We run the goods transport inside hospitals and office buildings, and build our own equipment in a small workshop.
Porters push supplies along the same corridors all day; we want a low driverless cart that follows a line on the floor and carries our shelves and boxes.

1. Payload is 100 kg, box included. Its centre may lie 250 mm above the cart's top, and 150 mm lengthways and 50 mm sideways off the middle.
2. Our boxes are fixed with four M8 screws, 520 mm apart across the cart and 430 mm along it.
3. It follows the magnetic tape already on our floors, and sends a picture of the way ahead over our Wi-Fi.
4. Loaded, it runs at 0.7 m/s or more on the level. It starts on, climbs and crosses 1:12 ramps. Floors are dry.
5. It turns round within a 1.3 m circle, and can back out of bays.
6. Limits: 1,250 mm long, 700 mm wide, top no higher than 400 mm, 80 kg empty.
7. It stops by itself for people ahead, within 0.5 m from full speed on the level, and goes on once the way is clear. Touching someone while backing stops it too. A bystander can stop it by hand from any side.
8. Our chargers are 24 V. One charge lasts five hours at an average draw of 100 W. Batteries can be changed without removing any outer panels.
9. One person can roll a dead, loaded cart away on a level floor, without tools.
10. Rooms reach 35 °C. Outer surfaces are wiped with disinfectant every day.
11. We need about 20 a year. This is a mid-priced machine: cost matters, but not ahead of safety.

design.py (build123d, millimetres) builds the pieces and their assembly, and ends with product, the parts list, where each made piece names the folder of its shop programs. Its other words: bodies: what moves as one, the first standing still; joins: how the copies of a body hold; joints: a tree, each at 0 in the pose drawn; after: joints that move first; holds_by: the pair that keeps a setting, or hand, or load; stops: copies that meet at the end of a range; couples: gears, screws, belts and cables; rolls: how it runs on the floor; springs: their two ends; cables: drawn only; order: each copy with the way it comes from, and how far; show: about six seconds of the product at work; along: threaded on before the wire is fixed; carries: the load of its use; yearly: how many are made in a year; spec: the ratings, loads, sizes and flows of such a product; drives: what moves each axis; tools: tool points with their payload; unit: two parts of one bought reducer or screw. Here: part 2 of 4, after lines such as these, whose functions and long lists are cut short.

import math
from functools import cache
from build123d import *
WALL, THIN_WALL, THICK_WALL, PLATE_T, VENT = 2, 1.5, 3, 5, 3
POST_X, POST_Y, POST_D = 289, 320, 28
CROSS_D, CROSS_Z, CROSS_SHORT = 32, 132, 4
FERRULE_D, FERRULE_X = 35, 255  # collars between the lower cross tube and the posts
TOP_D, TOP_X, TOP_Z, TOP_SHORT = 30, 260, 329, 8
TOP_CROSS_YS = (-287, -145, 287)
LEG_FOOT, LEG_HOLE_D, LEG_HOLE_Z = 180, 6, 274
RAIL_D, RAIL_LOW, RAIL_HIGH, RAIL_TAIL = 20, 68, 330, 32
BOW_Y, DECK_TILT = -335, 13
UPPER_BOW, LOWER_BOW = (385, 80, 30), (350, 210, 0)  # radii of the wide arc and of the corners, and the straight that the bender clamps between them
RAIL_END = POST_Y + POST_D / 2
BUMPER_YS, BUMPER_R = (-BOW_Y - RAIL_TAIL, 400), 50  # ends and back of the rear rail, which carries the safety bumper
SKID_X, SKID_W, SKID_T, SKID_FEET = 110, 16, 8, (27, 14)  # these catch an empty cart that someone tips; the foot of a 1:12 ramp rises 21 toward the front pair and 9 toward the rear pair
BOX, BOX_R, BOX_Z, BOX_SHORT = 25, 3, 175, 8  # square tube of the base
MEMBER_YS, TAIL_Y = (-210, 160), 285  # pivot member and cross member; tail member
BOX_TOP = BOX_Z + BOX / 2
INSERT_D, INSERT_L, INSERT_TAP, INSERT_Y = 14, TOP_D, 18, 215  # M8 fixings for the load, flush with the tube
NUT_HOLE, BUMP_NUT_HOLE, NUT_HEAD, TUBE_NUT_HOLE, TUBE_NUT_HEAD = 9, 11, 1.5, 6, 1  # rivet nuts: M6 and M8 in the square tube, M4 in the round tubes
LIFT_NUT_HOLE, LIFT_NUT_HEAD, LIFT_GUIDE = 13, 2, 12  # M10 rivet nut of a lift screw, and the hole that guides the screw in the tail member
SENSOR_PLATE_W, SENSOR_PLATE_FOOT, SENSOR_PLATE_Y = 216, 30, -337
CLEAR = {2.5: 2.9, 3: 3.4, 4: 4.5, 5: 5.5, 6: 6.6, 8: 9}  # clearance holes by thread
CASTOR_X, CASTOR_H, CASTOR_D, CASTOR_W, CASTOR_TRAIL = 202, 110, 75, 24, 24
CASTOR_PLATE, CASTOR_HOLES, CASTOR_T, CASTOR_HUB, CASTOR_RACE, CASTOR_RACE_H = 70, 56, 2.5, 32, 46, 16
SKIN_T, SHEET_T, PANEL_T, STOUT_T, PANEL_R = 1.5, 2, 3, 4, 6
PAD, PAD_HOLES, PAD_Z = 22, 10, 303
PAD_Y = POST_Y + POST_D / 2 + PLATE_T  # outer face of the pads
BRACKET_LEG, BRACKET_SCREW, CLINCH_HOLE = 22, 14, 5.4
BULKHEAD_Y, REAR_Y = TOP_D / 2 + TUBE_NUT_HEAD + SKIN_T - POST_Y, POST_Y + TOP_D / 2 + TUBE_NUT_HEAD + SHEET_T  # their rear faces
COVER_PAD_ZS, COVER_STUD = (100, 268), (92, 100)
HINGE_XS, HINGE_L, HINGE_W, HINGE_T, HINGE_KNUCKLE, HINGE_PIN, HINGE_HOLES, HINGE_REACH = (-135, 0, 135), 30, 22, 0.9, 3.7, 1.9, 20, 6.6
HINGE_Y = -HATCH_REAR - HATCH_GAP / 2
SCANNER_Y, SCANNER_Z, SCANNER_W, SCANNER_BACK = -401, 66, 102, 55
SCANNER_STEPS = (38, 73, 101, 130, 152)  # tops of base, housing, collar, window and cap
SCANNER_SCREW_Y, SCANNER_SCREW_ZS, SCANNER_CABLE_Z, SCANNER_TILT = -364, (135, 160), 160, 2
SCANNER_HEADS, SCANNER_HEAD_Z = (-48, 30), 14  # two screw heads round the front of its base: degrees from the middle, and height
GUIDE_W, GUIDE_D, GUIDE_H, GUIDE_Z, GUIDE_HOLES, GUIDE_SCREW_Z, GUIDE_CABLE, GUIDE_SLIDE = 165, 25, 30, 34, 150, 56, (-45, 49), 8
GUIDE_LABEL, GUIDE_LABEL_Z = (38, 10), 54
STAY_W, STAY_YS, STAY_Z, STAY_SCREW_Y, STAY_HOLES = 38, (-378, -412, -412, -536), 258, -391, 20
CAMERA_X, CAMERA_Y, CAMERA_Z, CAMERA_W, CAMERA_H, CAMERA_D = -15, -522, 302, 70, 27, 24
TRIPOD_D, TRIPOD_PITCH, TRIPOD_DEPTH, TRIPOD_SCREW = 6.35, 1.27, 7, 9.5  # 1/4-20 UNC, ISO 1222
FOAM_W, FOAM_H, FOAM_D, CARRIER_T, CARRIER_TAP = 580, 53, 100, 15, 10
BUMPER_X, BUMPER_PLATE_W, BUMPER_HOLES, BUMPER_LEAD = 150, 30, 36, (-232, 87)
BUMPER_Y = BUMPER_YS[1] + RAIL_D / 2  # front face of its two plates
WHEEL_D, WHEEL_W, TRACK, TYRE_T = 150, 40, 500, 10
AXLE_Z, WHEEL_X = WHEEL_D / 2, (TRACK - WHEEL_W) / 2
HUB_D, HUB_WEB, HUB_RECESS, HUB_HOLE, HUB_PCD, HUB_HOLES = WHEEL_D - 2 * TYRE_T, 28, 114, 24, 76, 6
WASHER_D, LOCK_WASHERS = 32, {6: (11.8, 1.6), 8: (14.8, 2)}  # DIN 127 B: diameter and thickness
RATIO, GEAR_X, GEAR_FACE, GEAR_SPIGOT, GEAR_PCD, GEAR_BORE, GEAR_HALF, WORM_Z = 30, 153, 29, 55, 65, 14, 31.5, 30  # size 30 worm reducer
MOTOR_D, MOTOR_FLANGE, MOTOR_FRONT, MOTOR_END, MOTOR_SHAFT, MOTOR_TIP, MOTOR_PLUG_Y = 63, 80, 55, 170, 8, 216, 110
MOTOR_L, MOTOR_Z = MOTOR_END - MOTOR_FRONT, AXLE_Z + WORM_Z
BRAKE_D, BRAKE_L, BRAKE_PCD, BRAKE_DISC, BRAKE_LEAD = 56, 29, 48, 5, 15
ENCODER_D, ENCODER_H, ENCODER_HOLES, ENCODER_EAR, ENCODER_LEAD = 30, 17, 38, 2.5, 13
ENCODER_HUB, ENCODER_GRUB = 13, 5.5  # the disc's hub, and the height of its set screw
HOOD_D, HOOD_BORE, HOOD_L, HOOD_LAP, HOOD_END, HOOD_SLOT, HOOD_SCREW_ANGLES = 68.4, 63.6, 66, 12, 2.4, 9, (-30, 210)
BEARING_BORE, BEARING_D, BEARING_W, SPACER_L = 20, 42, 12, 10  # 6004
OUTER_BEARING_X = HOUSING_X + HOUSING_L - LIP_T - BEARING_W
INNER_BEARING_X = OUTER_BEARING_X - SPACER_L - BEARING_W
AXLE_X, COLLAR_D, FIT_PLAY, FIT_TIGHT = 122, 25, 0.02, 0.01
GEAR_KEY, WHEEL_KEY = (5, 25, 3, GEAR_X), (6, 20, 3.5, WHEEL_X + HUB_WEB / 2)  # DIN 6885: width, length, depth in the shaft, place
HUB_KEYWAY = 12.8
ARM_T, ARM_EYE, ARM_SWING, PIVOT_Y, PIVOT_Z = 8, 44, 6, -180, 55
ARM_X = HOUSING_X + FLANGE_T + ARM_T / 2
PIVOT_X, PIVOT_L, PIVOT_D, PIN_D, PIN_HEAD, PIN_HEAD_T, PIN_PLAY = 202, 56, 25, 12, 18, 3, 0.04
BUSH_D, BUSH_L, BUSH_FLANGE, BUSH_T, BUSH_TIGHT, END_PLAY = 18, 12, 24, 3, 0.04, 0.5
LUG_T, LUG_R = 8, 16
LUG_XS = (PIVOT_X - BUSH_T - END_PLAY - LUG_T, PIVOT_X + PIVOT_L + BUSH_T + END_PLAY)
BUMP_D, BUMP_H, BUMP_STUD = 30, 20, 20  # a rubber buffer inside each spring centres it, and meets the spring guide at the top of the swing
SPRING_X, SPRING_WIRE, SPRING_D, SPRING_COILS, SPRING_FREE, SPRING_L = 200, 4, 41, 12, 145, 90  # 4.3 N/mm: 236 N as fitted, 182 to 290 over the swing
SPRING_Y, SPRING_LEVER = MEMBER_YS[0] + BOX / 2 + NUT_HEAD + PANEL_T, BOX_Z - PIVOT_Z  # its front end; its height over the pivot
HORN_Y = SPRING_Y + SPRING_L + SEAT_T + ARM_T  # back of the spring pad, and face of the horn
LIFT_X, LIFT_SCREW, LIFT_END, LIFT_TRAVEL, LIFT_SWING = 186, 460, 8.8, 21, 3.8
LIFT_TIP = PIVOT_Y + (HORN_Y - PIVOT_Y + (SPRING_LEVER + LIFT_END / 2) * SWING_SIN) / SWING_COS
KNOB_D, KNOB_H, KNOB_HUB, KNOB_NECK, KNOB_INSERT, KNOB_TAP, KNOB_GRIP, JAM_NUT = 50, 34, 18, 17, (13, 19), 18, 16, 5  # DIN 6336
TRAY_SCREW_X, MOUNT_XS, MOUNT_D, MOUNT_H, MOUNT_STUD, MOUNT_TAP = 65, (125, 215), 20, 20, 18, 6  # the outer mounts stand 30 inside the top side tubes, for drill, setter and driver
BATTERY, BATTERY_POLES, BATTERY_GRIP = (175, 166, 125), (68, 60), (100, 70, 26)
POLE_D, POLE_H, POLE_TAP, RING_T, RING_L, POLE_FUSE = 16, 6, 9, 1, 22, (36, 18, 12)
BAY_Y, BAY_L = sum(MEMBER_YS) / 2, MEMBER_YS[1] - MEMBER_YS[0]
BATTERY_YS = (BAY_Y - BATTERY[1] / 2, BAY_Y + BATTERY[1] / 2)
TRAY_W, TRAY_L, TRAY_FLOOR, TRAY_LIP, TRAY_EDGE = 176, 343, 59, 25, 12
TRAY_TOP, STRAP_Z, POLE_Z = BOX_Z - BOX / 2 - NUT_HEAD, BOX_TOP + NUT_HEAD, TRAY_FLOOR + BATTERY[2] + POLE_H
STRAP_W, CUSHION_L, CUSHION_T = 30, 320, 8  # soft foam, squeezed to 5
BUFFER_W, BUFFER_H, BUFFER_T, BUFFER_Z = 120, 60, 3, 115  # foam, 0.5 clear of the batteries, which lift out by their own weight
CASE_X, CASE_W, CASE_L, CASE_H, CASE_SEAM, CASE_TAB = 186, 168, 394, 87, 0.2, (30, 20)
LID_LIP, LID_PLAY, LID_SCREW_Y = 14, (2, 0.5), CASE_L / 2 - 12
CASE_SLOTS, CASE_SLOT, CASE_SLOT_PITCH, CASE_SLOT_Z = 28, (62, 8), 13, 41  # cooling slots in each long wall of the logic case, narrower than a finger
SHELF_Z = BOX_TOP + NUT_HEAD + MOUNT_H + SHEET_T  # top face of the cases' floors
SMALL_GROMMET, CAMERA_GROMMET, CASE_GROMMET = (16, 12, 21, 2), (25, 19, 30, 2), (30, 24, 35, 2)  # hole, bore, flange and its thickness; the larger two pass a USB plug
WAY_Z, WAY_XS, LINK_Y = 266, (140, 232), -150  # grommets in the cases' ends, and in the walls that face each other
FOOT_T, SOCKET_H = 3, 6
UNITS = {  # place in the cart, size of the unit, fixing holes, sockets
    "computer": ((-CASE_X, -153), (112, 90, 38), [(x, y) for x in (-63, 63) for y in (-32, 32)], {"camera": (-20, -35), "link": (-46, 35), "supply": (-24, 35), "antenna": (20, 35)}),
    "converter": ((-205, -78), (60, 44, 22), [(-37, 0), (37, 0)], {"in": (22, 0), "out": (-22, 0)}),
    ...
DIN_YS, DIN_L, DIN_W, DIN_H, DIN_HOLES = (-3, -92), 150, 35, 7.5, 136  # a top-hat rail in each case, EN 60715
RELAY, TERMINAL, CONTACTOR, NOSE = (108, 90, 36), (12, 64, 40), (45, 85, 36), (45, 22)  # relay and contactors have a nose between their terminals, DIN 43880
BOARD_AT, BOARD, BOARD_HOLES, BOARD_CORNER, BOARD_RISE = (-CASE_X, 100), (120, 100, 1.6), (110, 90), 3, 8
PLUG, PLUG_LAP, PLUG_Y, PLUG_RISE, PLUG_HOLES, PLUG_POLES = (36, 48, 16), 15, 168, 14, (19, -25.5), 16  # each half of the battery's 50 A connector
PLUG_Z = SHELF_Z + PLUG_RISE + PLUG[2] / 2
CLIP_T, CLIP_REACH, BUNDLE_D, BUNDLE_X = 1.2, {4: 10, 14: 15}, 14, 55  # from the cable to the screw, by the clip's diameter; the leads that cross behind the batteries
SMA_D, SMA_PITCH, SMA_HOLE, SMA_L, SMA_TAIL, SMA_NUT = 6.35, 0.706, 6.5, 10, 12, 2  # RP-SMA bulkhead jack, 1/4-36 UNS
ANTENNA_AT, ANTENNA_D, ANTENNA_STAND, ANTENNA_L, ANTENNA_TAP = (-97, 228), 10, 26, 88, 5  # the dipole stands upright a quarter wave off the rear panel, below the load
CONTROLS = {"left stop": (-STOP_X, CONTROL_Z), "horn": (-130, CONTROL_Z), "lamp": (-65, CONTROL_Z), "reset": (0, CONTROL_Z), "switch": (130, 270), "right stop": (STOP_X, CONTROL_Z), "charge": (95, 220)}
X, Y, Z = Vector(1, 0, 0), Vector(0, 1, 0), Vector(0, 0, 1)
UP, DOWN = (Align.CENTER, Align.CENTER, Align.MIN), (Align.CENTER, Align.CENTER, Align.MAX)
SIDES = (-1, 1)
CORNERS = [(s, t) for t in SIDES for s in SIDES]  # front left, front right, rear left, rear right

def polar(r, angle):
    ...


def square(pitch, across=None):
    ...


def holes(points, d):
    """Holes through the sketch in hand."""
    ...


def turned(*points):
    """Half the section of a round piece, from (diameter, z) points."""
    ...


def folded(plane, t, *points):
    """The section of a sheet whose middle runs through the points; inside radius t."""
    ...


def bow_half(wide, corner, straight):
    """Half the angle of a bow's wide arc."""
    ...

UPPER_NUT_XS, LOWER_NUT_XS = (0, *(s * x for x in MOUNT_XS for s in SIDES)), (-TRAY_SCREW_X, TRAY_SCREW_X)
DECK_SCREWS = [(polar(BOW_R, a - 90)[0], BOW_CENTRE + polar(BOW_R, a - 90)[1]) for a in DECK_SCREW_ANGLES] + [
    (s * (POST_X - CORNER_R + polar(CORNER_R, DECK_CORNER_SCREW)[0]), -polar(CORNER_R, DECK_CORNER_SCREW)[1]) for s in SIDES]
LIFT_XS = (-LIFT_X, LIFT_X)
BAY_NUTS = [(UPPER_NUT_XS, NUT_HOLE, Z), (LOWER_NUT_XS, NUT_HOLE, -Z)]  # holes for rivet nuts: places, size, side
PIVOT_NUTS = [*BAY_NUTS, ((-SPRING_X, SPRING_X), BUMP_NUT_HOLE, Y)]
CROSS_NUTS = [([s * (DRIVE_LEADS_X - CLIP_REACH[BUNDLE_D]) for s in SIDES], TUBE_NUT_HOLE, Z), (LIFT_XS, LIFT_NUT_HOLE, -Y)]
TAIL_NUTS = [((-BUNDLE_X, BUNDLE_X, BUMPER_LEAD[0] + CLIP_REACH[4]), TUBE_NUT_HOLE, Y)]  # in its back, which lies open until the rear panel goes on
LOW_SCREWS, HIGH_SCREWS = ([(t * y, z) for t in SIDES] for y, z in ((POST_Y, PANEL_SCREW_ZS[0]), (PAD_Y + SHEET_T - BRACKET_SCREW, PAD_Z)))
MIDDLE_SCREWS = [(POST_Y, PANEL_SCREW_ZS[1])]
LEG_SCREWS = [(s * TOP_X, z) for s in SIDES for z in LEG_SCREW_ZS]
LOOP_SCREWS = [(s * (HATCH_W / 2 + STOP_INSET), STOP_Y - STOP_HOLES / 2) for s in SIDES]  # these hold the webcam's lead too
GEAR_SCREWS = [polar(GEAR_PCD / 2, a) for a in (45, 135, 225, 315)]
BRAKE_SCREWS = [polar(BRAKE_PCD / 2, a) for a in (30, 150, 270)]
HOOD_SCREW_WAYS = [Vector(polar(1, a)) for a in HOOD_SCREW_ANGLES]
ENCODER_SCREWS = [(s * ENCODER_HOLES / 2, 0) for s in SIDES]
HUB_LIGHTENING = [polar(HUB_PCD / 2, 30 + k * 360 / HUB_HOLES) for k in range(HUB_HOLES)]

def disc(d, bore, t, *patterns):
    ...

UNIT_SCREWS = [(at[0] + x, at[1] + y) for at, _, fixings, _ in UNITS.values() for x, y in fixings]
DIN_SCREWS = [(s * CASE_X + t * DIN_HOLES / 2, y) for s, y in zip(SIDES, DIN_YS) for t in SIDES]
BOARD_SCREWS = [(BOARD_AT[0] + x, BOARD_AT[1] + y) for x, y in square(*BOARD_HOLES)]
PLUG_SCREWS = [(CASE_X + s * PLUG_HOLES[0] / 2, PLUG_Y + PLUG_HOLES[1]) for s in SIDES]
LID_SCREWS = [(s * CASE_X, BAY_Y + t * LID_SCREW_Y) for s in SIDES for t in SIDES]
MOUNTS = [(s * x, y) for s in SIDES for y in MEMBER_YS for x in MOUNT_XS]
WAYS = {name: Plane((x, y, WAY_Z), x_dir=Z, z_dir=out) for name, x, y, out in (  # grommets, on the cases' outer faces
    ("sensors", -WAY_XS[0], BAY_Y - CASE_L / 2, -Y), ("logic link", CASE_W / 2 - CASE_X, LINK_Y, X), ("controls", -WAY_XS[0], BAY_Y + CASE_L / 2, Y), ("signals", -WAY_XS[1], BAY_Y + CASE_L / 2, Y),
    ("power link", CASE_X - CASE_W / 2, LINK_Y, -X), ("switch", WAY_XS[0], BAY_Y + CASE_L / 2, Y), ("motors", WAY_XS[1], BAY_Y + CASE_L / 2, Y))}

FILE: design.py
def make_battery_tray():
    """Hangs under the cross members; z = 0 is the top of its floor."""
    t = SHEET_T
    wall, rim, side, top = (TRAY_L - t) / 2, BAY_L / 2 + TRAY_EDGE, TRAY_W / 2 + 1.5 * t, TRAY_TOP - TRAY_FLOOR - t / 2
    with BuildPart() as part:
        extrude(folded(Plane.YZ, t, (-rim, top), (-wall, top), (-wall, -t / 2), (wall, -t / 2), (wall, top), (rim, top)), TRAY_W / 2, both=True)
        extrude(folded(Plane.XZ, t, (-side, TRAY_LIP), (-side, -t / 2), (side, -t / 2), (side, TRAY_LIP)), wall - 4 * t, both=True)
        extrude(holes([(x, s * BAY_L / 2) for x in LOWER_NUT_XS for s in SIDES], CLEAR[6]), TRAY_TOP, mode=Mode.SUBTRACT)
    return part.part


def make_battery_strap():
    with BuildPart() as part:
        with BuildSketch():
            RectangleRounded(STRAP_W, BAY_L + 2 * TRAY_EDGE, PANEL_R)
            add(holes([(0, s * BAY_L / 2) for s in SIDES], CLEAR[6]), mode=Mode.SUBTRACT)
        extrude(amount=PLATE_T)
    return part.part


def make_battery_cushion():
    with BuildPart() as part:
        with BuildSketch():
            RectangleRounded(STRAP_W, CUSHION_L, 3)
        extrude(amount=CUSHION_T)
    return part.part


def make_battery_pad():
    with BuildPart() as part:
        with BuildSketch():
            RectangleRounded(BUFFER_W, BUFFER_H, 3)
        extrude(amount=BUFFER_T)
    return part.part


def case(s):
    """About the middle of its floor's top face; a tab on each end wall takes a screw of the lid."""
    t, middle = SHEET_T, Vector(s * CASE_X, BAY_Y, SHELF_Z)
    side, end, low, tab = (CASE_W - t) / 2, (CASE_L - t) / 2, CASE_H - 2 * t, CASE_H - t / 2
    with BuildPart() as part:
        extrude(folded(Plane.XZ, t, (-side, CASE_H), (-side, -t / 2), (side, -t / 2), (side, CASE_H)), CASE_L / 2 - 3 * t, both=True)
        extrude(folded(Plane.YZ, t, (-end, low), (-end, -t / 2), (end, -t / 2), (end, low)), CASE_W / 2 - 3 * t, both=True)
        for k in SIDES:
            with Locations((k * side, 0, 2 * t)):  # over the bends' reliefs the walls meet
                Box(t, CASE_L - 2 * (t + CASE_SEAM), CASE_H - 2 * t, align=UP)
            with Locations((0, k * end, 2 * t)):
                Box(CASE_W, t, low - 2 * t, align=UP)
            extrude(folded(Plane.YZ, t, (k * end, low - t), (k * end, tab), (k * (CASE_L / 2 - CASE_TAB[1]), tab)), CASE_TAB[0] / 2, both=True)
        for points, d, z in ((UNIT_SCREWS + DIN_SCREWS, CLINCH_HOLE, 0), (BOARD_SCREWS + PLUG_SCREWS, 4.2, 0), (MOUNTS, CLEAR[6], 0), (LID_SCREWS, CLINCH_HOLE, CASE_H)):  # clinch nuts, standoffs, mounts, lid
            with Locations(*[(x - middle.X, y - middle.Y, z) for x, y in points if x * s > 0]):
                Cylinder(d / 2, t, align=DOWN, mode=Mode.SUBTRACT)
        with Locations(*[Plane(way.origin - middle, z_dir=way.z_dir) for way in WAYS.values() if way.origin.X * s > 0]):
            Cylinder(CASE_GROMMET[0] / 2, t, align=DOWN, mode=Mode.SUBTRACT)
    return part.part


def make_logic_case():
    """Air passes through its long walls, and cools computer and safety relay."""
    row = [(k - (CASE_SLOTS - 1) / 2) * CASE_SLOT_PITCH for k in range(CASE_SLOTS)]
    with BuildPart() as part:
        add(case(-1))
        for s in SIDES:
            with BuildSketch(Plane.YZ.offset(s * CASE_W / 2)):
                with Locations(*[(y, CASE_SLOT_Z) for y in row if s < 0 or abs(BAY_Y + y - LINK_Y) > (CASE_GROMMET[2] + CASE_SLOT[1]) / 2]):
                    SlotOverall(*CASE_SLOT, rotation=90)
            extrude(amount=-s * SHEET_T, mode=Mode.SUBTRACT)
    return part.part


def make_power_case():
    """With a window for the battery's connector."""
    with BuildPart() as part:
        add(case(1))
        with BuildSketch(Plane((0, CASE_L / 2, PLUG_Z - SHELF_Z), x_dir=X, z_dir=-Y)):
            RectangleRounded(PLUG[0] + 1, PLUG[2] + 1, 1)
        extrude(amount=SHEET_T, mode=Mode.SUBTRACT)
    return part.part


def make_case_lid():
    """z = 0 is its underside; four lips hang over the case's walls."""
    t = SHEET_T
    side, end, lip = CASE_W / 2 + LID_PLAY[0] + t / 2, CASE_L / 2 + LID_PLAY[1] + t / 2, t - LID_LIP
    with BuildPart() as part:
        extrude(folded(Plane.XZ, t, (-side, lip), (-side, t / 2), (side, t / 2), (side, lip)), end - 2.5 * t, both=True)
        extrude(folded(Plane.YZ, t, (-end, lip), (-end, t / 2), (end, t / 2), (end, lip)), side - 2.5 * t, both=True)
        extrude(holes([(0, k * LID_SCREW_Y) for k in SIDES], CLEAR[5]), t, mode=Mode.SUBTRACT)
    return part.part


def make_control_board():
    with BuildPart() as part:
        with BuildSketch():
            RectangleRounded(*BOARD[:2], BOARD_CORNER)
            add(holes(square(*BOARD_HOLES), 3.2), mode=Mode.SUBTRACT)
        extrude(amount=BOARD[2])
    return part.part


# ---------------------------------------------------------------- bought: fasteners and machine elements
CAP_HEADS = {3: (5.5, 2.5), 4: (7, 3), 6: (10, 5), 8: (13, 6)}  # head, key
BUTTON_HEADS = {2.5: (4.7, 1.3, 1.5), 3: (5.7, 1.65, 2), 4: (7.6, 2.2, 2.5), 5: (9.5, 2.75, 3), 6: (10.5, 3.3, 4), TRIPOD_D: (11.1, 3.3, 4)}  # head, height, key
NUTS = {2.5: (5, 2, 0), 4: (7, 3.2, 5), 10: (16, 8.4, 11.4)}  # across flats, height, height with a nylon insert
RIVET_NUTS = {4: (TUBE_NUT_HOLE, 9, TUBE_NUT_HEAD, 4.7, 5.5, 10), 6: (NUT_HOLE, 13, NUT_HEAD, 7.2, 7.5, 14),
              8: (BUMP_NUT_HOLE, 16, NUT_HEAD, 9, 8.5, 16.5), 10: (LIFT_NUT_HOLE, 19, LIFT_NUT_HEAD, 11, 10, 20)}  # hole, head, its height, the neck's bore and depth, whole depth


def hexagon(flats, z=0):
    with BuildSketch(Plane.XY.offset(z)) as outline:
        RegularPolygon(flats / 2, 6, major_radius=False)
    return outline.sketch


@cache
def cap_screw(d, length):
    head, key = CAP_HEADS[d]
    with BuildPart() as part:
        revolve(turned((0, -length), (0.8 * d, -length), (d, 0.1 * d - length), (d, 0), (head, 0), (head, 0.9 * d), (head - 0.2 * d, d), (0, d)), Axis.Z)
        extrude(hexagon(key, d), -0.55 * d, mode=Mode.SUBTRACT)
    return part.part


@cache
def button_screw(d, length):
    head, high, key = BUTTON_HEADS[d]
    with BuildPart() as part:
        with BuildSketch(Plane.XZ):
            with BuildLine():
                Polyline((0.2 * head, high), (0, high), (0, -length), (0.4 * d, -length), (d / 2, 0.1 * d - length), (d / 2, 0), (head / 2, 0), (head / 2, 0.15 * high))
                RadiusArc((head / 2, 0.15 * high), (0.2 * head, high), -0.6 * head)
            make_face()
        revolve(axis=Axis.Z)
        extrude(hexagon(key, high), -0.6 * high, mode=Mode.SUBTRACT)
    return part.part


def set_screw(d, length):
    with BuildPart() as part:
        revolve(turned((0, -length), (0.76 * d, -length), (d, 0.12 * d - length), (d, 0), (0, 0)), Axis.Z)
        extrude(hexagon(d / 2), -0.4 * length, mode=Mode.SUBTRACT)
    return part.part


@cache
def nut(d, locking=False):
    flats, high, tall = NUTS[d]
    with BuildPart() as part:
        extrude(hexagon(flats), high)
        if locking:
            with Locations((0, 0, high)):
                Cone(0.47 * flats, 0.4 * flats, tall - high, align=UP)
        Hole(d / 2)
    return part.part


@cache
def lathed(*points):
    with BuildPart() as part:
        revolve(turned(*points), Axis.Z)
    return part.part


def clinch_nut():
    return lathed((4, -0.9), (CLINCH_HOLE, -0.9), (CLINCH_HOLE, 0), (7.9, 0), (7.9, 2), (4, 2))


def rivet_nut(d):
    hole, head, high, bore, neck, depth = RIVET_NUTS[d]
    return lathed((d, -depth), (hole - 0.1, -depth), (hole - 0.1, 0), (head, 0), (head, high), (bore, high), (bore, -neck), (d, -neck))


def lock_washer(d):
    """Split, and pressed flat."""
    size, t = LOCK_WASHERS[d]
    with BuildPart() as part:
        add(disc(size, d + 0.1, t))
        with Locations(Location((size / 2, 0, t / 2), (30, 0, 0))):
            Box(size, 0.4, 3 * t, mode=Mode.SUBTRACT)
    return part.part


def tube_plug(d, head, depth):
    """Hollow; its three thin ribs are 0.5 larger than the tube's bore."""
    rib, stem = d - 2 * WALL + 0.5, d - 2 * WALL - 2.4
    ribs = [p for z in (6.8 - depth, 3.8 - depth, 0.8 - depth) for p in ((stem, z), (rib, z), (rib, z - 0.5), (stem, z - 0.8))]
    return lathed((0, head), (d - 3, head), (d, head - 1.5), (d, 0), (stem, 0), *ribs, (stem - 2.4, -depth), (stem - 2.4, head - 1.2), (0, head - 1.2))


def grommet(sizes, t):
    hole, bore, d, lip = sizes
    return lathed((bore, -t - lip), (d, -t - lip), (d, -t), (hole, -t), (hole, 0), (d, 0), (d, lip), (bore, lip))


def pivot_bush():
    d = BUSH_D + BUSH_TIGHT
    return lathed((PIN_D, BUSH_T - BUSH_L), (d - 0.8, BUSH_T - BUSH_L), (d, BUSH_T - BUSH_L + 0.4), (d, 0), (BUSH_FLANGE, 0), (BUSH_FLANGE, BUSH_T), (PIN_D, BUSH_T))


def standoff(length, stud, depth):
    """Hexagonal, M4 male and female."""
    with BuildPart() as part:
        extrude(hexagon(7), length)
        Cylinder(2, stud, align=DOWN)
        with Locations((0, 0, length)):
            Hole(2, depth)
    return part.part


def circlip(groove, width, t, inside=False):
    """Sprung into its groove; the lugs with their plier holes lie at -y."""
    way = -1 if inside else 1
    with BuildPart() as part:
        with BuildSketch():
            Circle(max(groove, groove + 2 * way * width) / 2)
            Circle(min(groove, groove + 2 * way * width) / 2, mode=Mode.SUBTRACT)
            lugs = [polar(groove / 2 + way * 0.8 * width, s * math.degrees(2.8 * width / groove) - 90) for s in SIDES]
            add(holes(lugs, 1.5 * width))
            add(holes(lugs, 0.7 * width), mode=Mode.SUBTRACT)
            Rectangle(1.2 * width, groove, align=(Align.CENTER, Align.MAX), mode=Mode.SUBTRACT)
        extrude(amount=t)
    return part.part


def parallel_key(width, length):
    with BuildPart() as part:
        with BuildSketch():
            SlotOverall(length, width)
        extrude(amount=width)
    return part.part


def cable_clip(d):
    r = d / 2 + CLIP_T
    with BuildPart() as part:
        with BuildSketch(Plane.XZ):
            Rectangle(CLIP_REACH[d] + 5, 2 * CLIP_T, align=Align.MIN)
            with Locations((0, r)):
                Circle(r)
                Circle(d / 2, mode=Mode.SUBTRACT)
        extrude(amount=5, both=True)
        extrude(holes([(CLIP_REACH[d], 0)], 4.4), r, mode=Mode.SUBTRACT)
    return part.part


def mount_plate(stud):
    """The steel ends of a rubber mount: one with a stud, one tapped."""
    if stud:
        return lathed((0, -MOUNT_STUD), (6, -MOUNT_STUD), (6, 0), (MOUNT_D - 0.6, 0), (MOUNT_D - 0.6, 2), (0, 2))
    return lathed((6, MOUNT_H), (6, MOUNT_H - MOUNT_TAP), (0, MOUNT_H - MOUNT_TAP), (0, MOUNT_H - MOUNT_TAP - 1), (9.4, MOUNT_H - MOUNT_TAP - 1), (9.4, MOUNT_H - 2),
                  (MOUNT_D - 0.6, MOUNT_H - 2), (MOUNT_D - 0.6, MOUNT_H))


def mount_rubber():
    return lathed((0, 2), (MOUNT_D, 2), (MOUNT_D, MOUNT_H - 2), (9.4, MOUNT_H - 2), (9.4, MOUNT_H - MOUNT_TAP - 1), (0, MOUNT_H - MOUNT_TAP - 1))


def buffer_stud():
    return lathed((0, -BUMP_STUD), (8, -BUMP_STUD), (8, 0), (BUMP_D - 0.6, 0), (BUMP_D - 0.6, 2), (0, 2))


def buffer_rubber():
    return lathed((0, 2), (BUMP_D, 2), (BUMP_D, BUMP_H), (0, BUMP_H))


def star_knob():
    """The face of its hub is z = 0."""
    with BuildPart() as part:
        with BuildSketch(Plane.XY.offset(KNOB_NECK)) as star:
            Circle(KNOB_D / 2)
            with PolarLocations(0.56 * KNOB_D, 7):
                Circle(0.15 * KNOB_D, mode=Mode.SUBTRACT)
            fillet(star.vertices(), 3)
        extrude(amount=KNOB_H - KNOB_NECK)
        fillet(part.edges().group_by(Axis.Z)[-1], 2)
        Cylinder(KNOB_HUB / 2, KNOB_NECK, align=UP)
        Cylinder(KNOB_INSERT[0] / 2, KNOB_INSERT[1], align=UP, mode=Mode.SUBTRACT)
    return part.part


def knob_bush():
    d, high = KNOB_INSERT
    return lathed((10, 0), (d, 0), (d, high), (0, high), (0, KNOB_TAP), (10, KNOB_TAP))


def lift_stud():
    return lathed((0, -LIFT_SCREW), (LIFT_END, -LIFT_SCREW), (10, (10 - LIFT_END) / 2 - LIFT_SCREW), (10, 0), (0, 0))


def thin_nut(d, flats, high):
    with BuildPart() as part:
        extrude(hexagon(flats), high)
        Hole(d / 2)
    return part.part


def wheel_hub():
    with BuildPart() as part:
        revolve(turned((BEARING_BORE + 1, 0), (HUB_D, 0), (HUB_D, WHEEL_W), (HUB_RECESS, WHEEL_W), (HUB_RECESS, HUB_WEB), (BEARING_BORE, HUB_WEB), (BEARING_BORE, 0.5)), Axis.Z)
        with BuildSketch():
            Rectangle(HUB_KEYWAY, WHEEL_KEY[0], align=(Align.MIN, Align.CENTER))
            add(holes(HUB_LIGHTENING, HUB_HOLE))
        extrude(amount=HUB_WEB, mode=Mode.SUBTRACT)
    return part.part


def tyre():
    """Cast onto the hub by the wheel's maker."""
    with BuildPart() as part:
        add(disc(WHEEL_D, HUB_D, WHEEL_W))
        fillet(part.edges().filter_by(GeomType.CIRCLE).group_by(SortBy.RADIUS)[-1], 3)
    return part.part


def hinge_leaf(side):
    """The pin runs along x; the leaf at +y carries it."""
    r, third = HINGE_KNUCKLE / 2, HINGE_L / 3
    with BuildPart() as part:
        with Locations((0, side * (HINGE_W / 2 + r + 0.2) / 2)):
            Box(HINGE_L, HINGE_W / 2 - r - 0.2, HINGE_T, align=UP)
        for x in (-third, third) if side > 0 else (0,):
            with Locations((x, side * r, 0)):
                Box(third - 0.2, 2 * r, HINGE_T, align=UP)
            with Locations(Plane((x, 0, r), z_dir=X)):
                Cylinder(r, third - 0.2)
        with Locations(Plane((0, 0, r), z_dir=X)):
            Cylinder(HINGE_PIN / 2 + 0.05 * (side < 0), HINGE_L - 1, mode=Mode.ADD if side > 0 else Mode.SUBTRACT)
        extrude(holes([(s * HINGE_HOLES / 2, side * HINGE_REACH) for s in SIDES], 2.8), HINGE_T, mode=Mode.SUBTRACT)
    return part.part


# ---------------------------------------------------------------- bought: castor; the top of its plate is z = 0, the wheel trails at +y
CASTOR_AXLE = Plane((0, CASTOR_TRAIL, CASTOR_D / 2 - CASTOR_H), z_dir=X)
CASTOR_CROWN = -CASTOR_T - CASTOR_RACE_H


def castor_plate():
    with BuildPart() as part:
        with BuildSketch():
            RectangleRounded(CASTOR_PLATE, CASTOR_PLATE, 6)
            add(holes(square(CASTOR_HOLES), CLEAR[6]), mode=Mode.SUBTRACT)
        extrude(amount=-CASTOR_T)
        under = CASTOR_CROWN - CASTOR_T - 0.2
        revolve(turned((0, -CASTOR_T), (32, -CASTOR_T), (CASTOR_RACE - 4, -9), (10, -9), (10, under), (15, under), (10, under - 2.5), (0, under - 2.5)), Axis.Z)  # upper race and king pin
    return part.part


def castor_fork():
    outer = CASTOR_HUB + 2 * CASTOR_T
    with BuildPart() as part:
        with BuildSketch(Plane.XZ):
            with Locations((0, CASTOR_CROWN - CASTOR_H)):
                RectangleRounded(outer, 2 * CASTOR_H, 2.5 * CASTOR_T)
                RectangleRounded(CASTOR_HUB, 2 * (CASTOR_H - CASTOR_T), 1.5 * CASTOR_T, mode=Mode.SUBTRACT)
        extrude(amount=CASTOR_D, both=True)
        with BuildSketch(Plane.YZ):
            add(holes([(CASTOR_TRAIL, CASTOR_D / 2 - CASTOR_H)], 21))
            with Locations((0, CASTOR_CROWN - 5)):
                Rectangle(CASTOR_RACE, 10)
            make_hull()
        extrude(amount=CASTOR_D, both=True, mode=Mode.INTERSECT)
        revolve(turned((0, CASTOR_CROWN), (CASTOR_RACE - 6, CASTOR_CROWN), (CASTOR_RACE, CASTOR_CROWN + 3), (CASTOR_RACE, -11.5), (CASTOR_RACE - 4, -9.1), (0, -9.1)), Axis.Z)  # lower race under its dust shield
        Cylinder(5.1, CASTOR_H / 2, mode=Mode.SUBTRACT)
        with Locations(CASTOR_AXLE):
            Cylinder(4, outer)
        for side in SIDES:
            with BuildSketch(CASTOR_AXLE.offset(side * outer / 2)):
                RegularPolygon(6.5, 6, major_radius=False)
            extrude(amount=side * 4)
    return part.part


def castor_wheel():
    with BuildPart() as part:
        with Locations(CASTOR_AXLE):
            Cylinder(CASTOR_D / 2, CASTOR_W)
        fillet(part.edges().filter_by(GeomType.CIRCLE), 4)
        with Locations(*[CASTOR_AXLE.offset(side * CASTOR_W / 2) for side in SIDES]):
            Cylinder(0.35 * CASTOR_D, CASTOR_W / 2, mode=Mode.SUBTRACT)
        with Locations(CASTOR_AXLE):
            Cylinder(9, CASTOR_HUB - 0.4)
            Cylinder(4.1, CASTOR_HUB, mode=Mode.SUBTRACT)
    return part.part


# ---------------------------------------------------------------- bought: gearmotor, about the axle's middle in the reducer
def worm_line(y):
    """A plane across the motor's axis; its z points from the reducer to the motor."""
    return Plane((0, y, WORM_Z), x_dir=X, z_dir=Y)


def reducer_case():
    with BuildPart() as part:
        with BuildSketch(Plane.YZ):
            with Locations((0, 8.5)):
                RectangleRounded(80, 97, 8)
            add(holes([(s * 27, z) for s in SIDES for z in (-33, 50)], 6.5), mode=Mode.SUBTRACT)
        extrude(amount=GEAR_FACE - 2, both=True)
        with Locations(Plane.YZ):
            Cylinder(38, 2 * GEAR_FACE)
            Cylinder((GEAR_SPIGOT - FIT_PLAY) / 2, 2 * GEAR_HALF)
        with Locations(worm_line(40)):
            Cylinder(24, 8, align=UP)
        with Locations(worm_line(MOTOR_FRONT)):
            Cylinder(MOTOR_FLANGE / 2, 7, align=DOWN)
        with BuildSketch(worm_line(MOTOR_FRONT - 7)):  # four M5 bolts on a 65 circle hold the motor
            with PolarLocations(GEAR_PCD / 2, 4, start_angle=45):
                RegularPolygon(4, 6, major_radius=False)
        extrude(amount=-3.5)
        with Locations(Plane.YZ):
            Cylinder(25, 26, mode=Mode.SUBTRACT)  # room for the worm wheel
            Cylinder(12.55, 2 * GEAR_HALF, mode=Mode.SUBTRACT)
        with Locations(worm_line(0)):
            Cylinder(11, 44, mode=Mode.SUBTRACT)  # and for the worm
        with Locations(worm_line(-32)):
            Cylinder(6.05, 32 + MOTOR_FRONT, align=UP, mode=Mode.SUBTRACT)
        for side in SIDES:
            with BuildSketch(Plane.YZ.offset(side * GEAR_FACE)):
                add(holes(GEAR_SCREWS, 6))
            extrude(amount=-side * 11, mode=Mode.SUBTRACT)
    return part.part


def reducer_output():
    with BuildPart() as part:
        with Locations(Plane.YZ):
            Cylinder(12.5, 2 * GEAR_HALF)
            Cylinder(21, 25.8)
        with BuildSketch(Plane.YZ):
            Circle(GEAR_BORE / 2)
            Rectangle(GEAR_KEY[0], GEAR_BORE / 2 + 2.3, align=(Align.CENTER, Align.MIN))
        extrude(amount=GEAR_HALF, both=True, mode=Mode.SUBTRACT)
    return part.part


def motor_stator():
    """Along z from its flange; +y is up."""
    length, bore = MOTOR_L, MOTOR_D - 20
    with BuildPart() as part:
        revolve(turned((12.1, 0), (MOTOR_FLANGE, 0), (MOTOR_FLANGE, 8), (MOTOR_D, 8), (MOTOR_D, length), (MOTOR_SHAFT + 0.1, length), (MOTOR_SHAFT + 0.1, length - 14), (bore, length - 14), (bore, 12), (12.1, 12)), Axis.Z)
        with Locations((0, MOTOR_D / 2, MOTOR_PLUG_Y - MOTOR_FRONT)):  # keyed power socket
            Box(18, 16, 24)
        with BuildSketch(Plane.XY.offset(length)):
            add(holes(BRAKE_SCREWS, 3))
        extrude(amount=-10, mode=Mode.SUBTRACT)
        with Locations(*[Plane(way * MOTOR_D / 2 + Z * (length - HOOD_LAP / 2), z_dir=way) for way in HOOD_SCREW_WAYS]):
            Hole(1.5, 5)
    return part.part


def motor_rotor():
    """Armature, worm and rear shaft, along z from the motor's flange."""
    length, tip, worm = MOTOR_L, MOTOR_TIP - MOTOR_FRONT, -MOTOR_FRONT
    with BuildPart() as part:
        revolve(turned((0, worm - 31), (12, worm - 31), (12, worm - 21.9), (17, worm - 21.9), (17, worm + 21.9), (12, worm + 21.9), (12, 18), (MOTOR_D - 21, 18),
                       (MOTOR_D - 21, length - 36), (22, length - 36), (22, length - 18), (MOTOR_SHAFT, length - 18), (MOTOR_SHAFT, tip), (0, tip)), Axis.Z)
        with BuildSketch(Plane((0, 1.2 - MOTOR_SHAFT / 2, length + 5), x_dir=Z, z_dir=-Y)):
            SlotOverall(8, 2)
        extrude(amount=2, mode=Mode.SUBTRACT)
    return part.part


def brake_body():
    """Coil, armature plate and the three sleeves that stand on the motor; the leads leave at +y."""
    with BuildPart() as part:
        revolve(turned((15, BRAKE_DISC), (BRAKE_D - 1, BRAKE_DISC), (BRAKE_D - 1, 8), (BRAKE_D, 8), (BRAKE_D, BRAKE_L), (15, BRAKE_L)), Axis.Z)
        extrude(holes(BRAKE_SCREWS, 5.5), BRAKE_DISC)
        extrude(holes(BRAKE_SCREWS, 3.2), BRAKE_L, mode=Mode.SUBTRACT)
    return part.part


def brake_disc():
    with BuildPart() as part:
        revolve(turned((MOTOR_SHAFT, 0.1), (40, 0.1), (40, BRAKE_DISC - 0.1), (14, BRAKE_DISC - 0.1), (14, 10), (MOTOR_SHAFT, 10)), Axis.Z)
        Box(2, MOTOR_SHAFT / 2 + 1, 10, align=(Align.CENTER, Align.MAX, Align.MIN), mode=Mode.SUBTRACT)
    return part.part


def encoder_body():
    with BuildPart() as part:
        with BuildSketch():
            SlotCenterToCenter(ENCODER_HOLES, 8)
            add(holes(ENCODER_SCREWS, CLEAR[3]), mode=Mode.SUBTRACT)
        extrude(amount=ENCODER_EAR)
        Cylinder(ENCODER_D / 2, ENCODER_H, align=UP)
        revolve(turned((0, 0), (MOTOR_SHAFT + 0.2, 0), (MOTOR_SHAFT + 0.2, 2), (ENCODER_D - 4, 2), (ENCODER_D - 4, ENCODER_H - 2), (0, ENCODER_H - 2)), Axis.Z, mode=Mode.SUBTRACT)
        with Locations(Plane((0, 0, ENCODER_GRUB), z_dir=Y)):  # way in for the hexagon key
            Cylinder(CLEAR[3] / 2, ENCODER_D, align=UP, mode=Mode.SUBTRACT)
    return part.part


def encoder_disc():
    """Held by a set screw; once that is slack, the encoder slides off and frees the brake."""
    bore = MOTOR_SHAFT + 2 * FIT_PLAY
    with BuildPart() as part:
        revolve(turned((bore, 2.2), (ENCODER_HUB, 2.2), (ENCODER_HUB, 9), (ENCODER_D - 5, 9), (ENCODER_D - 5, 10), (bore, 10)), Axis.Z)
        with Locations(Plane((0, 0, ENCODER_GRUB), z_dir=Y)):
            Cylinder(1.5, ENCODER_HUB, align=UP, mode=Mode.SUBTRACT)
    return part.part


# ---------------------------------------------------------------- bought: sensors
def scanner_slice(width, low, high):
    """Round in front and square behind, about the mirror's axis."""
    with BuildPart() as part:
        with BuildSketch(Plane.XY.offset(low)) as plan:
            Circle(width / 2)
            Rectangle(width, SCANNER_BACK, align=(Align.CENTER, Align.MIN))
            fillet(plan.vertices().group_by(Axis.Y)[-1], 4)
        extrude(amount=high - low)
        with Locations(*[Plane((s * width / 2, SCANNER_SCREW_Y - SCANNER_Y, z - SCANNER_Z), z_dir=X * s) for s in SIDES for z in SCANNER_SCREW_ZS]):
            Cylinder(2.5, 8, align=DOWN, mode=Mode.SUBTRACT)
    return part.part


def scanner_base():
    with BuildPart() as part:
        add(scanner_slice(SCANNER_W - 6, 0, SCANNER_STEPS[0]))
        chamfer(part.edges().group_by(Axis.Z)[0], 3)
        with Locations(Plane((0, 8 - SCANNER_W / 2, 20), z_dir=-Y)):  # flap over the service socket
            Box(26, 22, 7, align=UP)
            Cylinder(4, 8, align=UP)
        for angle in SCANNER_HEADS:  # sunk screw heads
            out = Vector(polar(1, angle - 90))
            with Locations(Plane(out * (SCANNER_W / 2 - 4) + Z * SCANNER_HEAD_Z, z_dir=out)):
                Cylinder(3.5, 5, mode=Mode.SUBTRACT)
                Cylinder(2.75, 2.5, align=DOWN)
                Cylinder(1.25, 1.5, align=DOWN, mode=Mode.SUBTRACT)
    return part.part


def scanner_housing():
    with BuildPart() as part:
        add(scanner_slice(SCANNER_W, *SCANNER_STEPS[:2]))
        with BuildSketch(Plane((0, 4 - SCANNER_W / 2, sum(SCANNER_STEPS[:2]) / 2), x_dir=X, z_dir=-Y)):
            RectangleRounded(36, 28, 4)
        extrude(amount=5, mode=Mode.SUBTRACT)
    return part.part


def scanner_display():
    with BuildPart() as part:
        with BuildSketch():
            RectangleRounded(35.6, 27.6, 3.8)
        extrude(amount=1.5)
        with BuildSketch(Plane.XY.offset(1.5)):
            add(holes([(-11, 7), (0, 7), (11, 7), (-11, -5), (11, -5)], 6))  # lamps
            with Locations((0, -6)):
                Rectangle(7, 11)  # digit
        extrude(amount=-0.8, mode=Mode.SUBTRACT)
    return part.part


def scanner_hood():
    _, housing, collar, window, cap = SCANNER_STEPS
    with BuildPart() as part:
        add(scanner_slice(SCANNER_W, housing, collar))
        chamfer(part.edges().group_by(Axis.Z)[-1], 2)
        revolve(turned((0, collar), (72, collar), (70, collar + 4), (88, window), (94, window + 2), (92, cap - 2), (88, cap), (0, cap)), Axis.Z)
        with Locations((0, SCANNER_BACK - 6, collar)):  # system plug
            Box(SCANNER_W - 10, 8, 10, align=UP)
        with Locations(*[(s * 38, -22, collar + 1.5) for s in SIDES]):  # screws of the window
            Cylinder(3, 1.5, align=DOWN)
            Cylinder(1.25, 1.2, align=DOWN, mode=Mode.SUBTRACT)
    return part.part


def guide_sensor():
    """Its back lies on z = 0, its underside on y = 0."""
    with BuildPart() as part:
        Box(GUIDE_W, GUIDE_H, GUIDE_D, align=(Align.CENTER, Align.MIN, Align.MIN))
        fillet(part.edges().filter_by(Axis.Z), 2)
        extrude(holes([(s * GUIDE_HOLES / 2, GUIDE_SCREW_Z - GUIDE_Z) for s in SIDES], CLEAR[4]), GUIDE_D, mode=Mode.SUBTRACT)
        with Locations((0, GUIDE_LABEL_Z - GUIDE_Z, GUIDE_D)):  # recess of its label
            Box(*GUIDE_LABEL, 0.4, align=DOWN, mode=Mode.SUBTRACT)
    return part.part


BUMPER_SCREWS = [(s * BUMPER_X, t * BUMPER_HOLES / 2) for s, t in CORNERS]


def bumper_carrier():  # its back lies on z = 0
    with BuildPart() as part:
        Box(FOAM_W, FOAM_H, CARRIER_T, align=UP)
        extrude(holes(BUMPER_SCREWS, 5), CARRIER_TAP, mode=Mode.SUBTRACT)
    return part.part


def bumper_foam():  # its skin covers the switching strips
    with BuildPart() as part:
        with BuildSketch(Plane.XZ) as plan:
            with Locations((0, CARRIER_T)):
                Rectangle(FOAM_W, FOAM_D - CARRIER_T, align=(Align.CENTER, Align.MIN))
            fillet(plan.vertices().group_by(Axis.Y)[-1], 30)
        extrude(amount=FOAM_H / 2, both=True)
        fillet([e for e in part.edges() if abs(e.center().Y) > FOAM_H / 2 - 1 and e.center().Z > CARRIER_T + 1], 8)
    return part.part


def camera_face(depth):
    return Plane((0, -depth, CAMERA_Z - STAY_Z), x_dir=X, z_dir=-Y)

def webcam():
    """On the foot of its stand."""
    neck = CAMERA_Z - STAY_Z - CAMERA_H / 2
    with BuildPart() as part:
        with BuildSketch(camera_face(0)):
            SlotOverall(CAMERA_W, CAMERA_H)
        extrude(amount=CAMERA_D / 2, both=True)
        fillet(part.edges().group_by(Axis.Y)[0] + part.edges().group_by(Axis.Y)[-1], 4)
        with BuildSketch(Plane.XZ):
            Polygon((-16, 0), (16, 0), (18, neck + 2), (-18, neck + 2), align=None)
        extrude(amount=8, both=True)
        with Locations((0, -8, 0.6 * neck)):  # joint of the stand
            Box(24, 3, 12, mode=Mode.SUBTRACT)
        with Locations(camera_face(CAMERA_D / 2)):
            with Locations((-CAMERA_W / 2 + CAMERA_H / 2 + 2, 0)):
                Cone(3, 7, 3, align=DOWN, mode=Mode.SUBTRACT)  # lens
        Cylinder(TRIPOD_D / 2, TRIPOD_DEPTH, align=UP, mode=Mode.SUBTRACT)
    return part.part


def webcam_grille():
    with BuildPart() as part:
        with BuildSketch(camera_face(CAMERA_D / 2)):
            SlotOverall(CAMERA_W - 9, CAMERA_H - 11)
            with Locations((-4, 0)):
                Rectangle(CAMERA_W, CAMERA_H, align=(Align.MIN, Align.CENTER), mode=Mode.INTERSECT)
            add(holes([(22, 0)], 3), mode=Mode.SUBTRACT)
        extrude(amount=0.8)
    return part.part


# ---------------------------------------------------------------- bought: electrics
def battery():
    """With a handle across a well in its lid, and two poles tapped M5."""
    top, (w, d, deep) = BATTERY[2], BATTERY_GRIP
    with BuildPart() as part:
        with BuildSketch():
            RectangleRounded(*BATTERY[:2], 5)
        extrude(amount=top)
        with Locations((0, 0, top)):
            Box(w, d, deep, align=DOWN, mode=Mode.SUBTRACT)
            Box(w, 18, 6, align=DOWN)
        with Locations(*[(BATTERY_POLES[0], s * BATTERY_POLES[1], top + POLE_H) for s in SIDES]):
            Cylinder(POLE_D / 2, POLE_H, align=DOWN)
            Hole(2.5, POLE_TAP)
    return part.part


def pole_lug(fuse=False):
    """Lies on a pole; its lead leaves along +x, from a crimped barrel or from the fuse's case."""
    root = POLE_D / 2 + 3
    with BuildPart() as part:
        with BuildSketch():
            Circle(4.75)
            Rectangle(root + 1, 5, align=(Align.MIN, Align.CENTER))
            Circle(2.65, mode=Mode.SUBTRACT)
        extrude(amount=RING_T)
        if fuse:
            with Locations((root, 0, 0)):
                Box(*POLE_FUSE, align=(Align.MIN, Align.CENTER, Align.MIN))
        else:
            with Locations(Plane((root, 0, 2.8), z_dir=X)):
                Cylinder(3.35, RING_L - root, align=UP)
                Cylinder(2.5, RING_L, align=UP, mode=Mode.SUBTRACT)
    return part.part


def pole_cap():
    """Grips the pole, whose top is z = 0; the lug leaves by the notch at +x."""
    grip = POLE_D - 0.2
    with BuildPart() as part:
        revolve(turned((grip, -POLE_H), (grip + 3, -POLE_H), (grip + 3, 6), (grip, 7.5), (0, 7.5), (0, 6), (grip, 6)), Axis.Z)
        with Locations((0, 0, 2 * RING_T)):
            Box(POLE_D, 6, 2 * POLE_H, align=(Align.MIN, Align.CENTER, Align.MAX), mode=Mode.SUBTRACT)
    return part.part


def battery_connector():
    """Both halves are alike, and their tongues lap at y = 0; the leads leave at -y."""
    w, length, high = PLUG
    with BuildPart() as part:
        with BuildSketch(Plane.XZ.offset(-PLUG_LAP / 2)):
            RectangleRounded(w, high, 2)
        extrude(amount=length)
        Box(w, PLUG_LAP, high, align=UP, mode=Mode.SUBTRACT)
        with Locations(*[Plane((s * PLUG_POLES / 2, PLUG_LAP / 2 - length, 0), z_dir=Y) for s in SIDES]):
            Cylinder(4, 6, align=UP, mode=Mode.SUBTRACT)
        extrude(holes([(s * PLUG_HOLES[0] / 2, PLUG_HOLES[1]) for s in SIDES], 3.6), high, both=True, mode=Mode.SUBTRACT)
    return part.part


def sockets(points, z):
    """Keyed sockets on top of a unit."""
    with BuildPart() as part:
        with Locations(*[(x, y, z) for x, y in points]):
            Box(10, 10, SOCKET_H, align=UP)
            with Locations((4, 4, SOCKET_H)):
                Box(2, 2, 3, align=DOWN, mode=Mode.SUBTRACT)
    return part.part


def flanged_unit(name, fins=0):
    _, (w, d, h), fixings, ports = UNITS[name]
    with BuildPart() as part:
        with BuildSketch():
            RectangleRounded(max(w, 2 * fixings[-1][0] + 12), max(d, 2 * fixings[-1][1] + 12), 3)
            add(holes(fixings, CLEAR[4]), mode=Mode.SUBTRACT)
        extrude(amount=FOOT_T)
        with BuildSketch():
            RectangleRounded(w, d, 3)
        extrude(amount=h)
        if fins:
            with Locations((0, 0, h)):
                with GridLocations(7, 0, fins, 1):
                    Box(4, d / 2, 8, align=DOWN, mode=Mode.SUBTRACT)
        add(sockets(ports.values(), h))
    return part.part


def din_rail():
    with BuildPart() as part:
        with BuildSketch(Plane.YZ):
            Polygon((-13.5, 0), (13.5, 0), (13.5, DIN_H - 1), (DIN_W / 2, DIN_H - 1), (DIN_W / 2, DIN_H), (12.5, DIN_H), (12.5, 1), (-12.5, 1), (-12.5, DIN_H), (-DIN_W / 2, DIN_H), (-DIN_W / 2, DIN_H - 1), (-13.5, DIN_H - 1), align=None)
        extrude(amount=DIN_L / 2, both=True)
        extrude(holes([(s * DIN_HOLES / 2, 0) for s in SIDES], CLEAR[4]), 1, mode=Mode.SUBTRACT)
    return part.part


def rail_unit(size, ports, nose=True):
    """Stands on the rail's top, z = 0, and clips under its lips."""
    w, d, h = size
    with BuildPart() as part:
        with BuildSketch(Plane.YZ):
            with Locations((0, (h - 4) / 2)):
                RectangleRounded(d, h + 4, 2)
            if nose:
                with Locations((0, h)):
                    RectangleRounded(NOSE[0], 2 * NOSE[1], 2)
            Rectangle(DIN_W, 1, align=(Align.CENTER, Align.MAX), mode=Mode.SUBTRACT)
            Rectangle(DIN_W - 3, 4, align=(Align.CENTER, Align.MAX), mode=Mode.SUBTRACT)
        extrude(amount=w / 2, both=True)
        add(sockets(ports.values(), h))
    return part.part


def control_body(depth):
    """Collar on the panel's face, z = 0, and the M22 barrel behind it, with the lug that keeps it from turning."""
    with BuildPart() as part:
        revolve(turned((0, -depth), (22, -depth), (22, 0), (29.5, 0), (29.5, 9), (27, 11), (0, 11)), Axis.Z)
        Box(3, 12.6, 1.5, align=(Align.CENTER, Align.MAX, Align.MAX))
    return part.part


def control_cap(*profile):
    return lathed((0, 11), *profile, (0, profile[-1][1]))


def ring_nut(bore, d, high):
    with BuildPart() as part:
        with BuildSketch():
            RegularPolygon(d / 2, 8)
            Circle(bore / 2, mode=Mode.SUBTRACT)
        extrude(amount=high)
    return part.part


def contact_block(w, d, depth):
    """Clips on the end of a barrel, 18 behind the panel's face."""
    with BuildPart() as part:
        with BuildSketch(Plane.XY.offset(-13)):
            RectangleRounded(w, d, 2)
        extrude(amount=13 - depth)
        Cylinder(11, 18, align=DOWN, mode=Mode.SUBTRACT)
        with Locations(*[(x, y, -depth) for x, y in square(w - 10, d - 10)]):  # terminal screws
            Cylinder(3, 4, mode=Mode.SUBTRACT)
    return part.part


def switch_knob():
    with BuildPart() as part:
        add(control_cap((27, 11), (27, 16)))
        with BuildSketch(Plane.XY.offset(16)):
            SlotOverall(36, 9, rotation=90)
        extrude(amount=14)
    return part.part


def charge_socket():
    """Its contacts, which the battery keeps live, lie sunk in the insulator."""
    with BuildPart() as part:
        revolve(turned((0, -8.5), (20, -8.5), (20, -2.5), (24, -2.5), (24, 0), (20, 0), (20, 13), (17, 13), (17, 1), (15, 1), (15, 11), (0, 11)), Axis.Z)
        extrude(holes(square(7), 2.5), 11, mode=Mode.SUBTRACT)
    return part.part


def antenna_socket():
    """Its hexagon lies behind the panel, whose inner face is z = 0; the coaxial lead leaves the ferrule."""
    with BuildPart() as part:
        revolve(turned((0, -SMA_TAIL), (4.5, -SMA_TAIL), (4.5, 0), (SMA_D, 0), (SMA_D, SMA_L), (0, SMA_L)), Axis.Z)
        extrude(hexagon(8), -SMA_NUT)
    return part.part


def antenna():
    """Its coupling nut lies along z, and the whip stands up from the knuckle along +y."""
    r = ANTENNA_D / 2
    with BuildPart() as part:
        revolve(turned((SMA_D, 0), (ANTENNA_D, 0), (ANTENNA_D, 9), (8, 9), (8, ANTENNA_STAND), (0, ANTENNA_STAND), (0, ANTENNA_TAP), (SMA_D, ANTENNA_TAP)), Axis.Z)
        with Locations(Plane((0, -r, ANTENNA_STAND), z_dir=Y)):
            Cone(r, r - 1.5, ANTENNA_L + r, align=UP)
        fillet(part.edges().group_by(Axis.Y)[-1], 2)
    return part.part


# ---------------------------------------------------------------- where the copies stand
def at(x, y, z, way=Z, across=None):
    """A place whose z runs along way, and whose x runs along across."""
    return Location(Plane((x, y, z), x_dir=across or (Y if abs(way.X) > 0.5 else X), z_dir=way))


def on_axle(*xs, way=1, y=0, z=AXLE_Z):
    """Left, then right; z points outboard and x up."""
    return [at(s * x, y, z, X * s * way, Z) for s in SIDES for x in xs]


def on_pivot(x, way=1):
    return on_axle(x, way=way, y=PIVOT_Y, z=PIVOT_Z)


def on_motor(y, *points):
    """So far ahead of the axle; z points to the front and y up."""
    return [at(s * GEAR_X, -y, MOTOR_Z, -Y) * Pos(*p) for s in SIDES for p in points or [(0, 0)]]


def on_spring(y, way=Y):
    return [at(s * SPRING_X, y, BOX_Z, way) for s in SIDES]


def on_lift(y, way=Y):
    return [at(x, y, BOX_Z, way) for x in LIFT_XS]


def in_member(y, patterns, d):
    return [at(x, y + way.Y * BOX / 2, BOX_Z + way.Z * BOX / 2, way) for xs, size, way in patterns if size == d for x in xs]


def on_deck(z, points=((0, 0),), under=False):
    return [DECK * at(x, y, RAIL_D / 2 + TUBE_NUT_HEAD + z, -Z if under else Z) for x, y in points]


def on_sides(x, points):
    return [at(s * x, y, z, X * s) for s in SIDES for y, z in points]


def on_legs(y):
    return [at(x, y, z, Y) for x, z in LEG_SCREWS]


def on_shelf(z, points, way=Z):
    return [at(x, y, SHELF_Z + z, way) for x, y in points]


def on_rear(*names, z=0, way=1):
    return [at(CONTROLS[name][0], REAR_Y + z, CONTROLS[name][1], Y * way) for name in names]


DECK = Location((0, BOW_Y, RAIL_HIGH), (DECK_TILT, 0, 0))
CASTORS = [at(s * CASTOR_X, t * POST_Y, CASTOR_H) for s, t in CORNERS]
BRACKETS = [at(s * POST_X, t * PAD_Y, PAD_Z, Y * t, X * s) for s, t in CORNERS]
SCANNER, CAMERA = [at(0, SCANNER_Y, SCANNER_Z)], [at(CAMERA_X, CAMERA_Y, STAY_Z)]
GEARBOXES = [at(s * GEAR_X, 0, AXLE_Z, Z, -X) for s in SIDES]
BEARINGS = on_axle(INNER_BEARING_X, OUTER_BEARING_X)
HINGES = on_deck(PANEL_T, [(x, HINGE_Y) for x in HINGE_XS])
RUBBER_MOUNTS = [at(x, y, BOX_TOP + NUT_HEAD) for x, y in MOUNTS]
KNOB_Y = LIFT_TIP + LIFT_SCREW - KNOB_GRIP
BUMPER = [at(0, BUMPER_Y + STOUT_T, RAIL_LOW, Y)]
SKID_TURN = math.degrees(math.asin(SKID_X / LOWER_BOW[0]))  # the front skids stand square to the lower rail's wide arc
SKID_Y = BOW_Y + polar(LOWER_BOW[0] - LOWER_BOW[1], bow_half(*LOWER_BOW))[0] - polar(LOWER_BOW[0], SKID_TURN)[0]
ENCODER_Y = MOTOR_END + BRAKE_L + STOUT_T
POLE_YS = [y + s * BATTERY_POLES[1] for y in BATTERY_YS for s in SIDES]  # minus, the two that are linked, plus
POLES = [at(BATTERY_POLES[0], y, POLE_Z, Z, lead) for y, lead in zip(POLE_YS, (Y, -X, -X, Y))]
TAIL_CLIP_Y, STOPS = TAIL_Y + BOX / 2 + TUBE_NUT_HEAD, ("left stop", "right stop")
CROSS_CLIP_NUTS, TAIL_CLIP_NUTS = in_member(MEMBER_YS[1], CROSS_NUTS, TUBE_NUT_HOLE), in_member(TAIL_Y, TAIL_NUTS, TUBE_NUT_HOLE)
CASTOR_WASHERS = [c * at(x, y, -CASTOR_T, -Z) for c in CASTORS for x, y in square(CASTOR_HOLES)]
LOOP_CLIPS = [p * Rot(0, 0, turn) * Pos(-CLIP_REACH[4], 0) for p, turn in zip(on_deck(-SHEET_T, LOOP_SCREWS, under=True), (180, 0))]
AT = {
    "Front post": [at(s * POST_X, -POST_Y, RAIL_LOW, Y * s, Z) for s in SIDES],
    "Rear post": [at(s * POST_X, POST_Y, RAIL_LOW, Y * s, Z) for s in SIDES],
    "Lower cross tube": [at(0, t * POST_Y, CROSS_Z, Z, -X * t) for t in SIDES],
    "Tube collar": [at(s * FERRULE_X, t * POST_Y, CROSS_Z, Z, X * s) for s, t in CORNERS],
    "Side member": [at(s * POST_X, 0, BOX_Z, Z, Y * s) for s in SIDES],
    "Cross member": [at(0, MEMBER_YS[1], BOX_Z)],
    "Pivot member": [at(0, MEMBER_YS[0], BOX_Z)],
    "Tail member": [at(0, TAIL_Y, BOX_Z)],
    "Middle post": [at(s * POST_X, 0, BOX_TOP, -Y * s, Z) for s in SIDES],
    "Front leg": [at(s * TOP_X, -POST_Y, LEG_FOOT, -X, Z) for s in SIDES],
    "Rear leg": [at(s * TOP_X, POST_Y, LEG_FOOT, X, Z) for s in SIDES],
    "Top side tube": [at(s * TOP_X, 0, TOP_Z, X) for s in SIDES],
    "Top cross tube": [at(0, y, TOP_Z, Y) for y in TOP_CROSS_YS],
    "Load insert": [at(s * TOP_X, t * INSERT_Y, TOP_Z) for s, t in CORNERS],
    "Side rail": [at(s * POST_X, 0, RAIL_HIGH, X) for s in SIDES],
    "Upper rail": [DECK],
    "Lower rail": [at(0, BOW_Y, RAIL_LOW)],
    "Rear rail": [at(0, BUMPER_YS[0], RAIL_LOW)],
    "Castor pad": CASTORS,
    "Bracket pad": [b * Pos(0, 0, -PLATE_T) for b in BRACKETS] + [at(POST_X, PLATE_T - PAD_Y, z, -Y) for z in COVER_PAD_ZS],
    "Sensor plate": [at(0, SENSOR_PLATE_Y + PLATE_T, 0, -Y)],
    "Pivot lug": [at(s * (x + LUG_T / 2) + LUG_T / 2, PIVOT_Y, PIVOT_Z, -X, -Y) for s in SIDES for x in LUG_XS],
    "Bumper plate": [at(s * BUMPER_X, BUMPER_Y, RAIL_LOW, Y) for s in SIDES],
    "Front skid": [at(s * SKID_X, SKID_Y, RAIL_LOW, Vector(polar(1, s * SKID_TURN)), Vector(polar(1, s * SKID_TURN + 90))) for s in SIDES],
    "Rear skid": [at(s * SKID_X, BUMPER_YS[1], RAIL_LOW, X, Y) for s in SIDES],
    "Rail plug": [at(s * POST_X, y, z, way) for y, z, way in ((RAIL_END, RAIL_HIGH, Y), (BOW_Y + RAIL_TAIL, RAIL_LOW, Y), (BUMPER_YS[0], RAIL_LOW, -Y)) for s in SIDES],
    "Leg plug": [at(s * TOP_X, t * POST_Y, LEG_FOOT, -Z) for s, t in CORNERS],
    "Tube nut": on_sides(POST_X + POST_D / 2, LOW_SCREWS + MIDDLE_SCREWS) + on_legs(TOP_D / 2 - POST_Y) + on_legs(TOP_D / 2 + POST_Y) + on_deck(-TUBE_NUT_HEAD, DECK_SCREWS) + CROSS_CLIP_NUTS + TAIL_CLIP_NUTS,
    "Rivet nut": [p for y in MEMBER_YS for p in in_member(y, BAY_NUTS, NUT_HOLE)],
    "Buffer nut": in_member(MEMBER_YS[0], PIVOT_NUTS, BUMP_NUT_HOLE),
    "Spring seat": on_spring(SPRING_Y - PANEL_T),
    "Buffer stud": on_spring(SPRING_Y), "Buffer rubber": on_spring(SPRING_Y),
    "Drive spring": on_spring(SPRING_Y),
    "Lift rivet nut": in_member(MEMBER_YS[1], CROSS_NUTS, LIFT_NUT_HOLE),
    "Lift stud": on_lift(LIFT_TIP + LIFT_SCREW),
    "Lift nut": on_lift(MEMBER_YS[1] - BOX / 2 - LIFT_NUT_HEAD, -Y) + on_lift(TAIL_Y + BOX / 2 + LIFT_TRAVEL),
    "Knob nut": on_lift(KNOB_Y - JAM_NUT), "Lift knob": on_lift(KNOB_Y), "Knob bush": on_lift(KNOB_Y),
    "Bumper carrier": BUMPER, "Bumper foam": BUMPER,
    "Bumper screw": [at(x, BUMPER_Y, RAIL_LOW + z, -Y) for x, z in BUMPER_SCREWS],
    "Castor plate": CASTORS, "Castor fork": CASTORS, "Castor wheel": CASTORS,
    "Castor washer": CASTOR_WASHERS,
    "Castor screw": [p * Pos(0, 0, LOCK_WASHERS[6][1]) for p in CASTOR_WASHERS],
    "Drive arm": [at(s * ARM_X, PIVOT_Y, PIVOT_Z, X) for s in SIDES],
    "Pivot tube": on_pivot(PIVOT_X),
    "Spring pad": on_spring(HORN_Y, -Y),
    "Spring guide": on_spring(HORN_Y - ARM_T, -Y),
    "Pivot bush": [p for pair in zip(on_pivot(PIVOT_X, -1), on_pivot(PIVOT_X + PIVOT_L)) for p in pair],
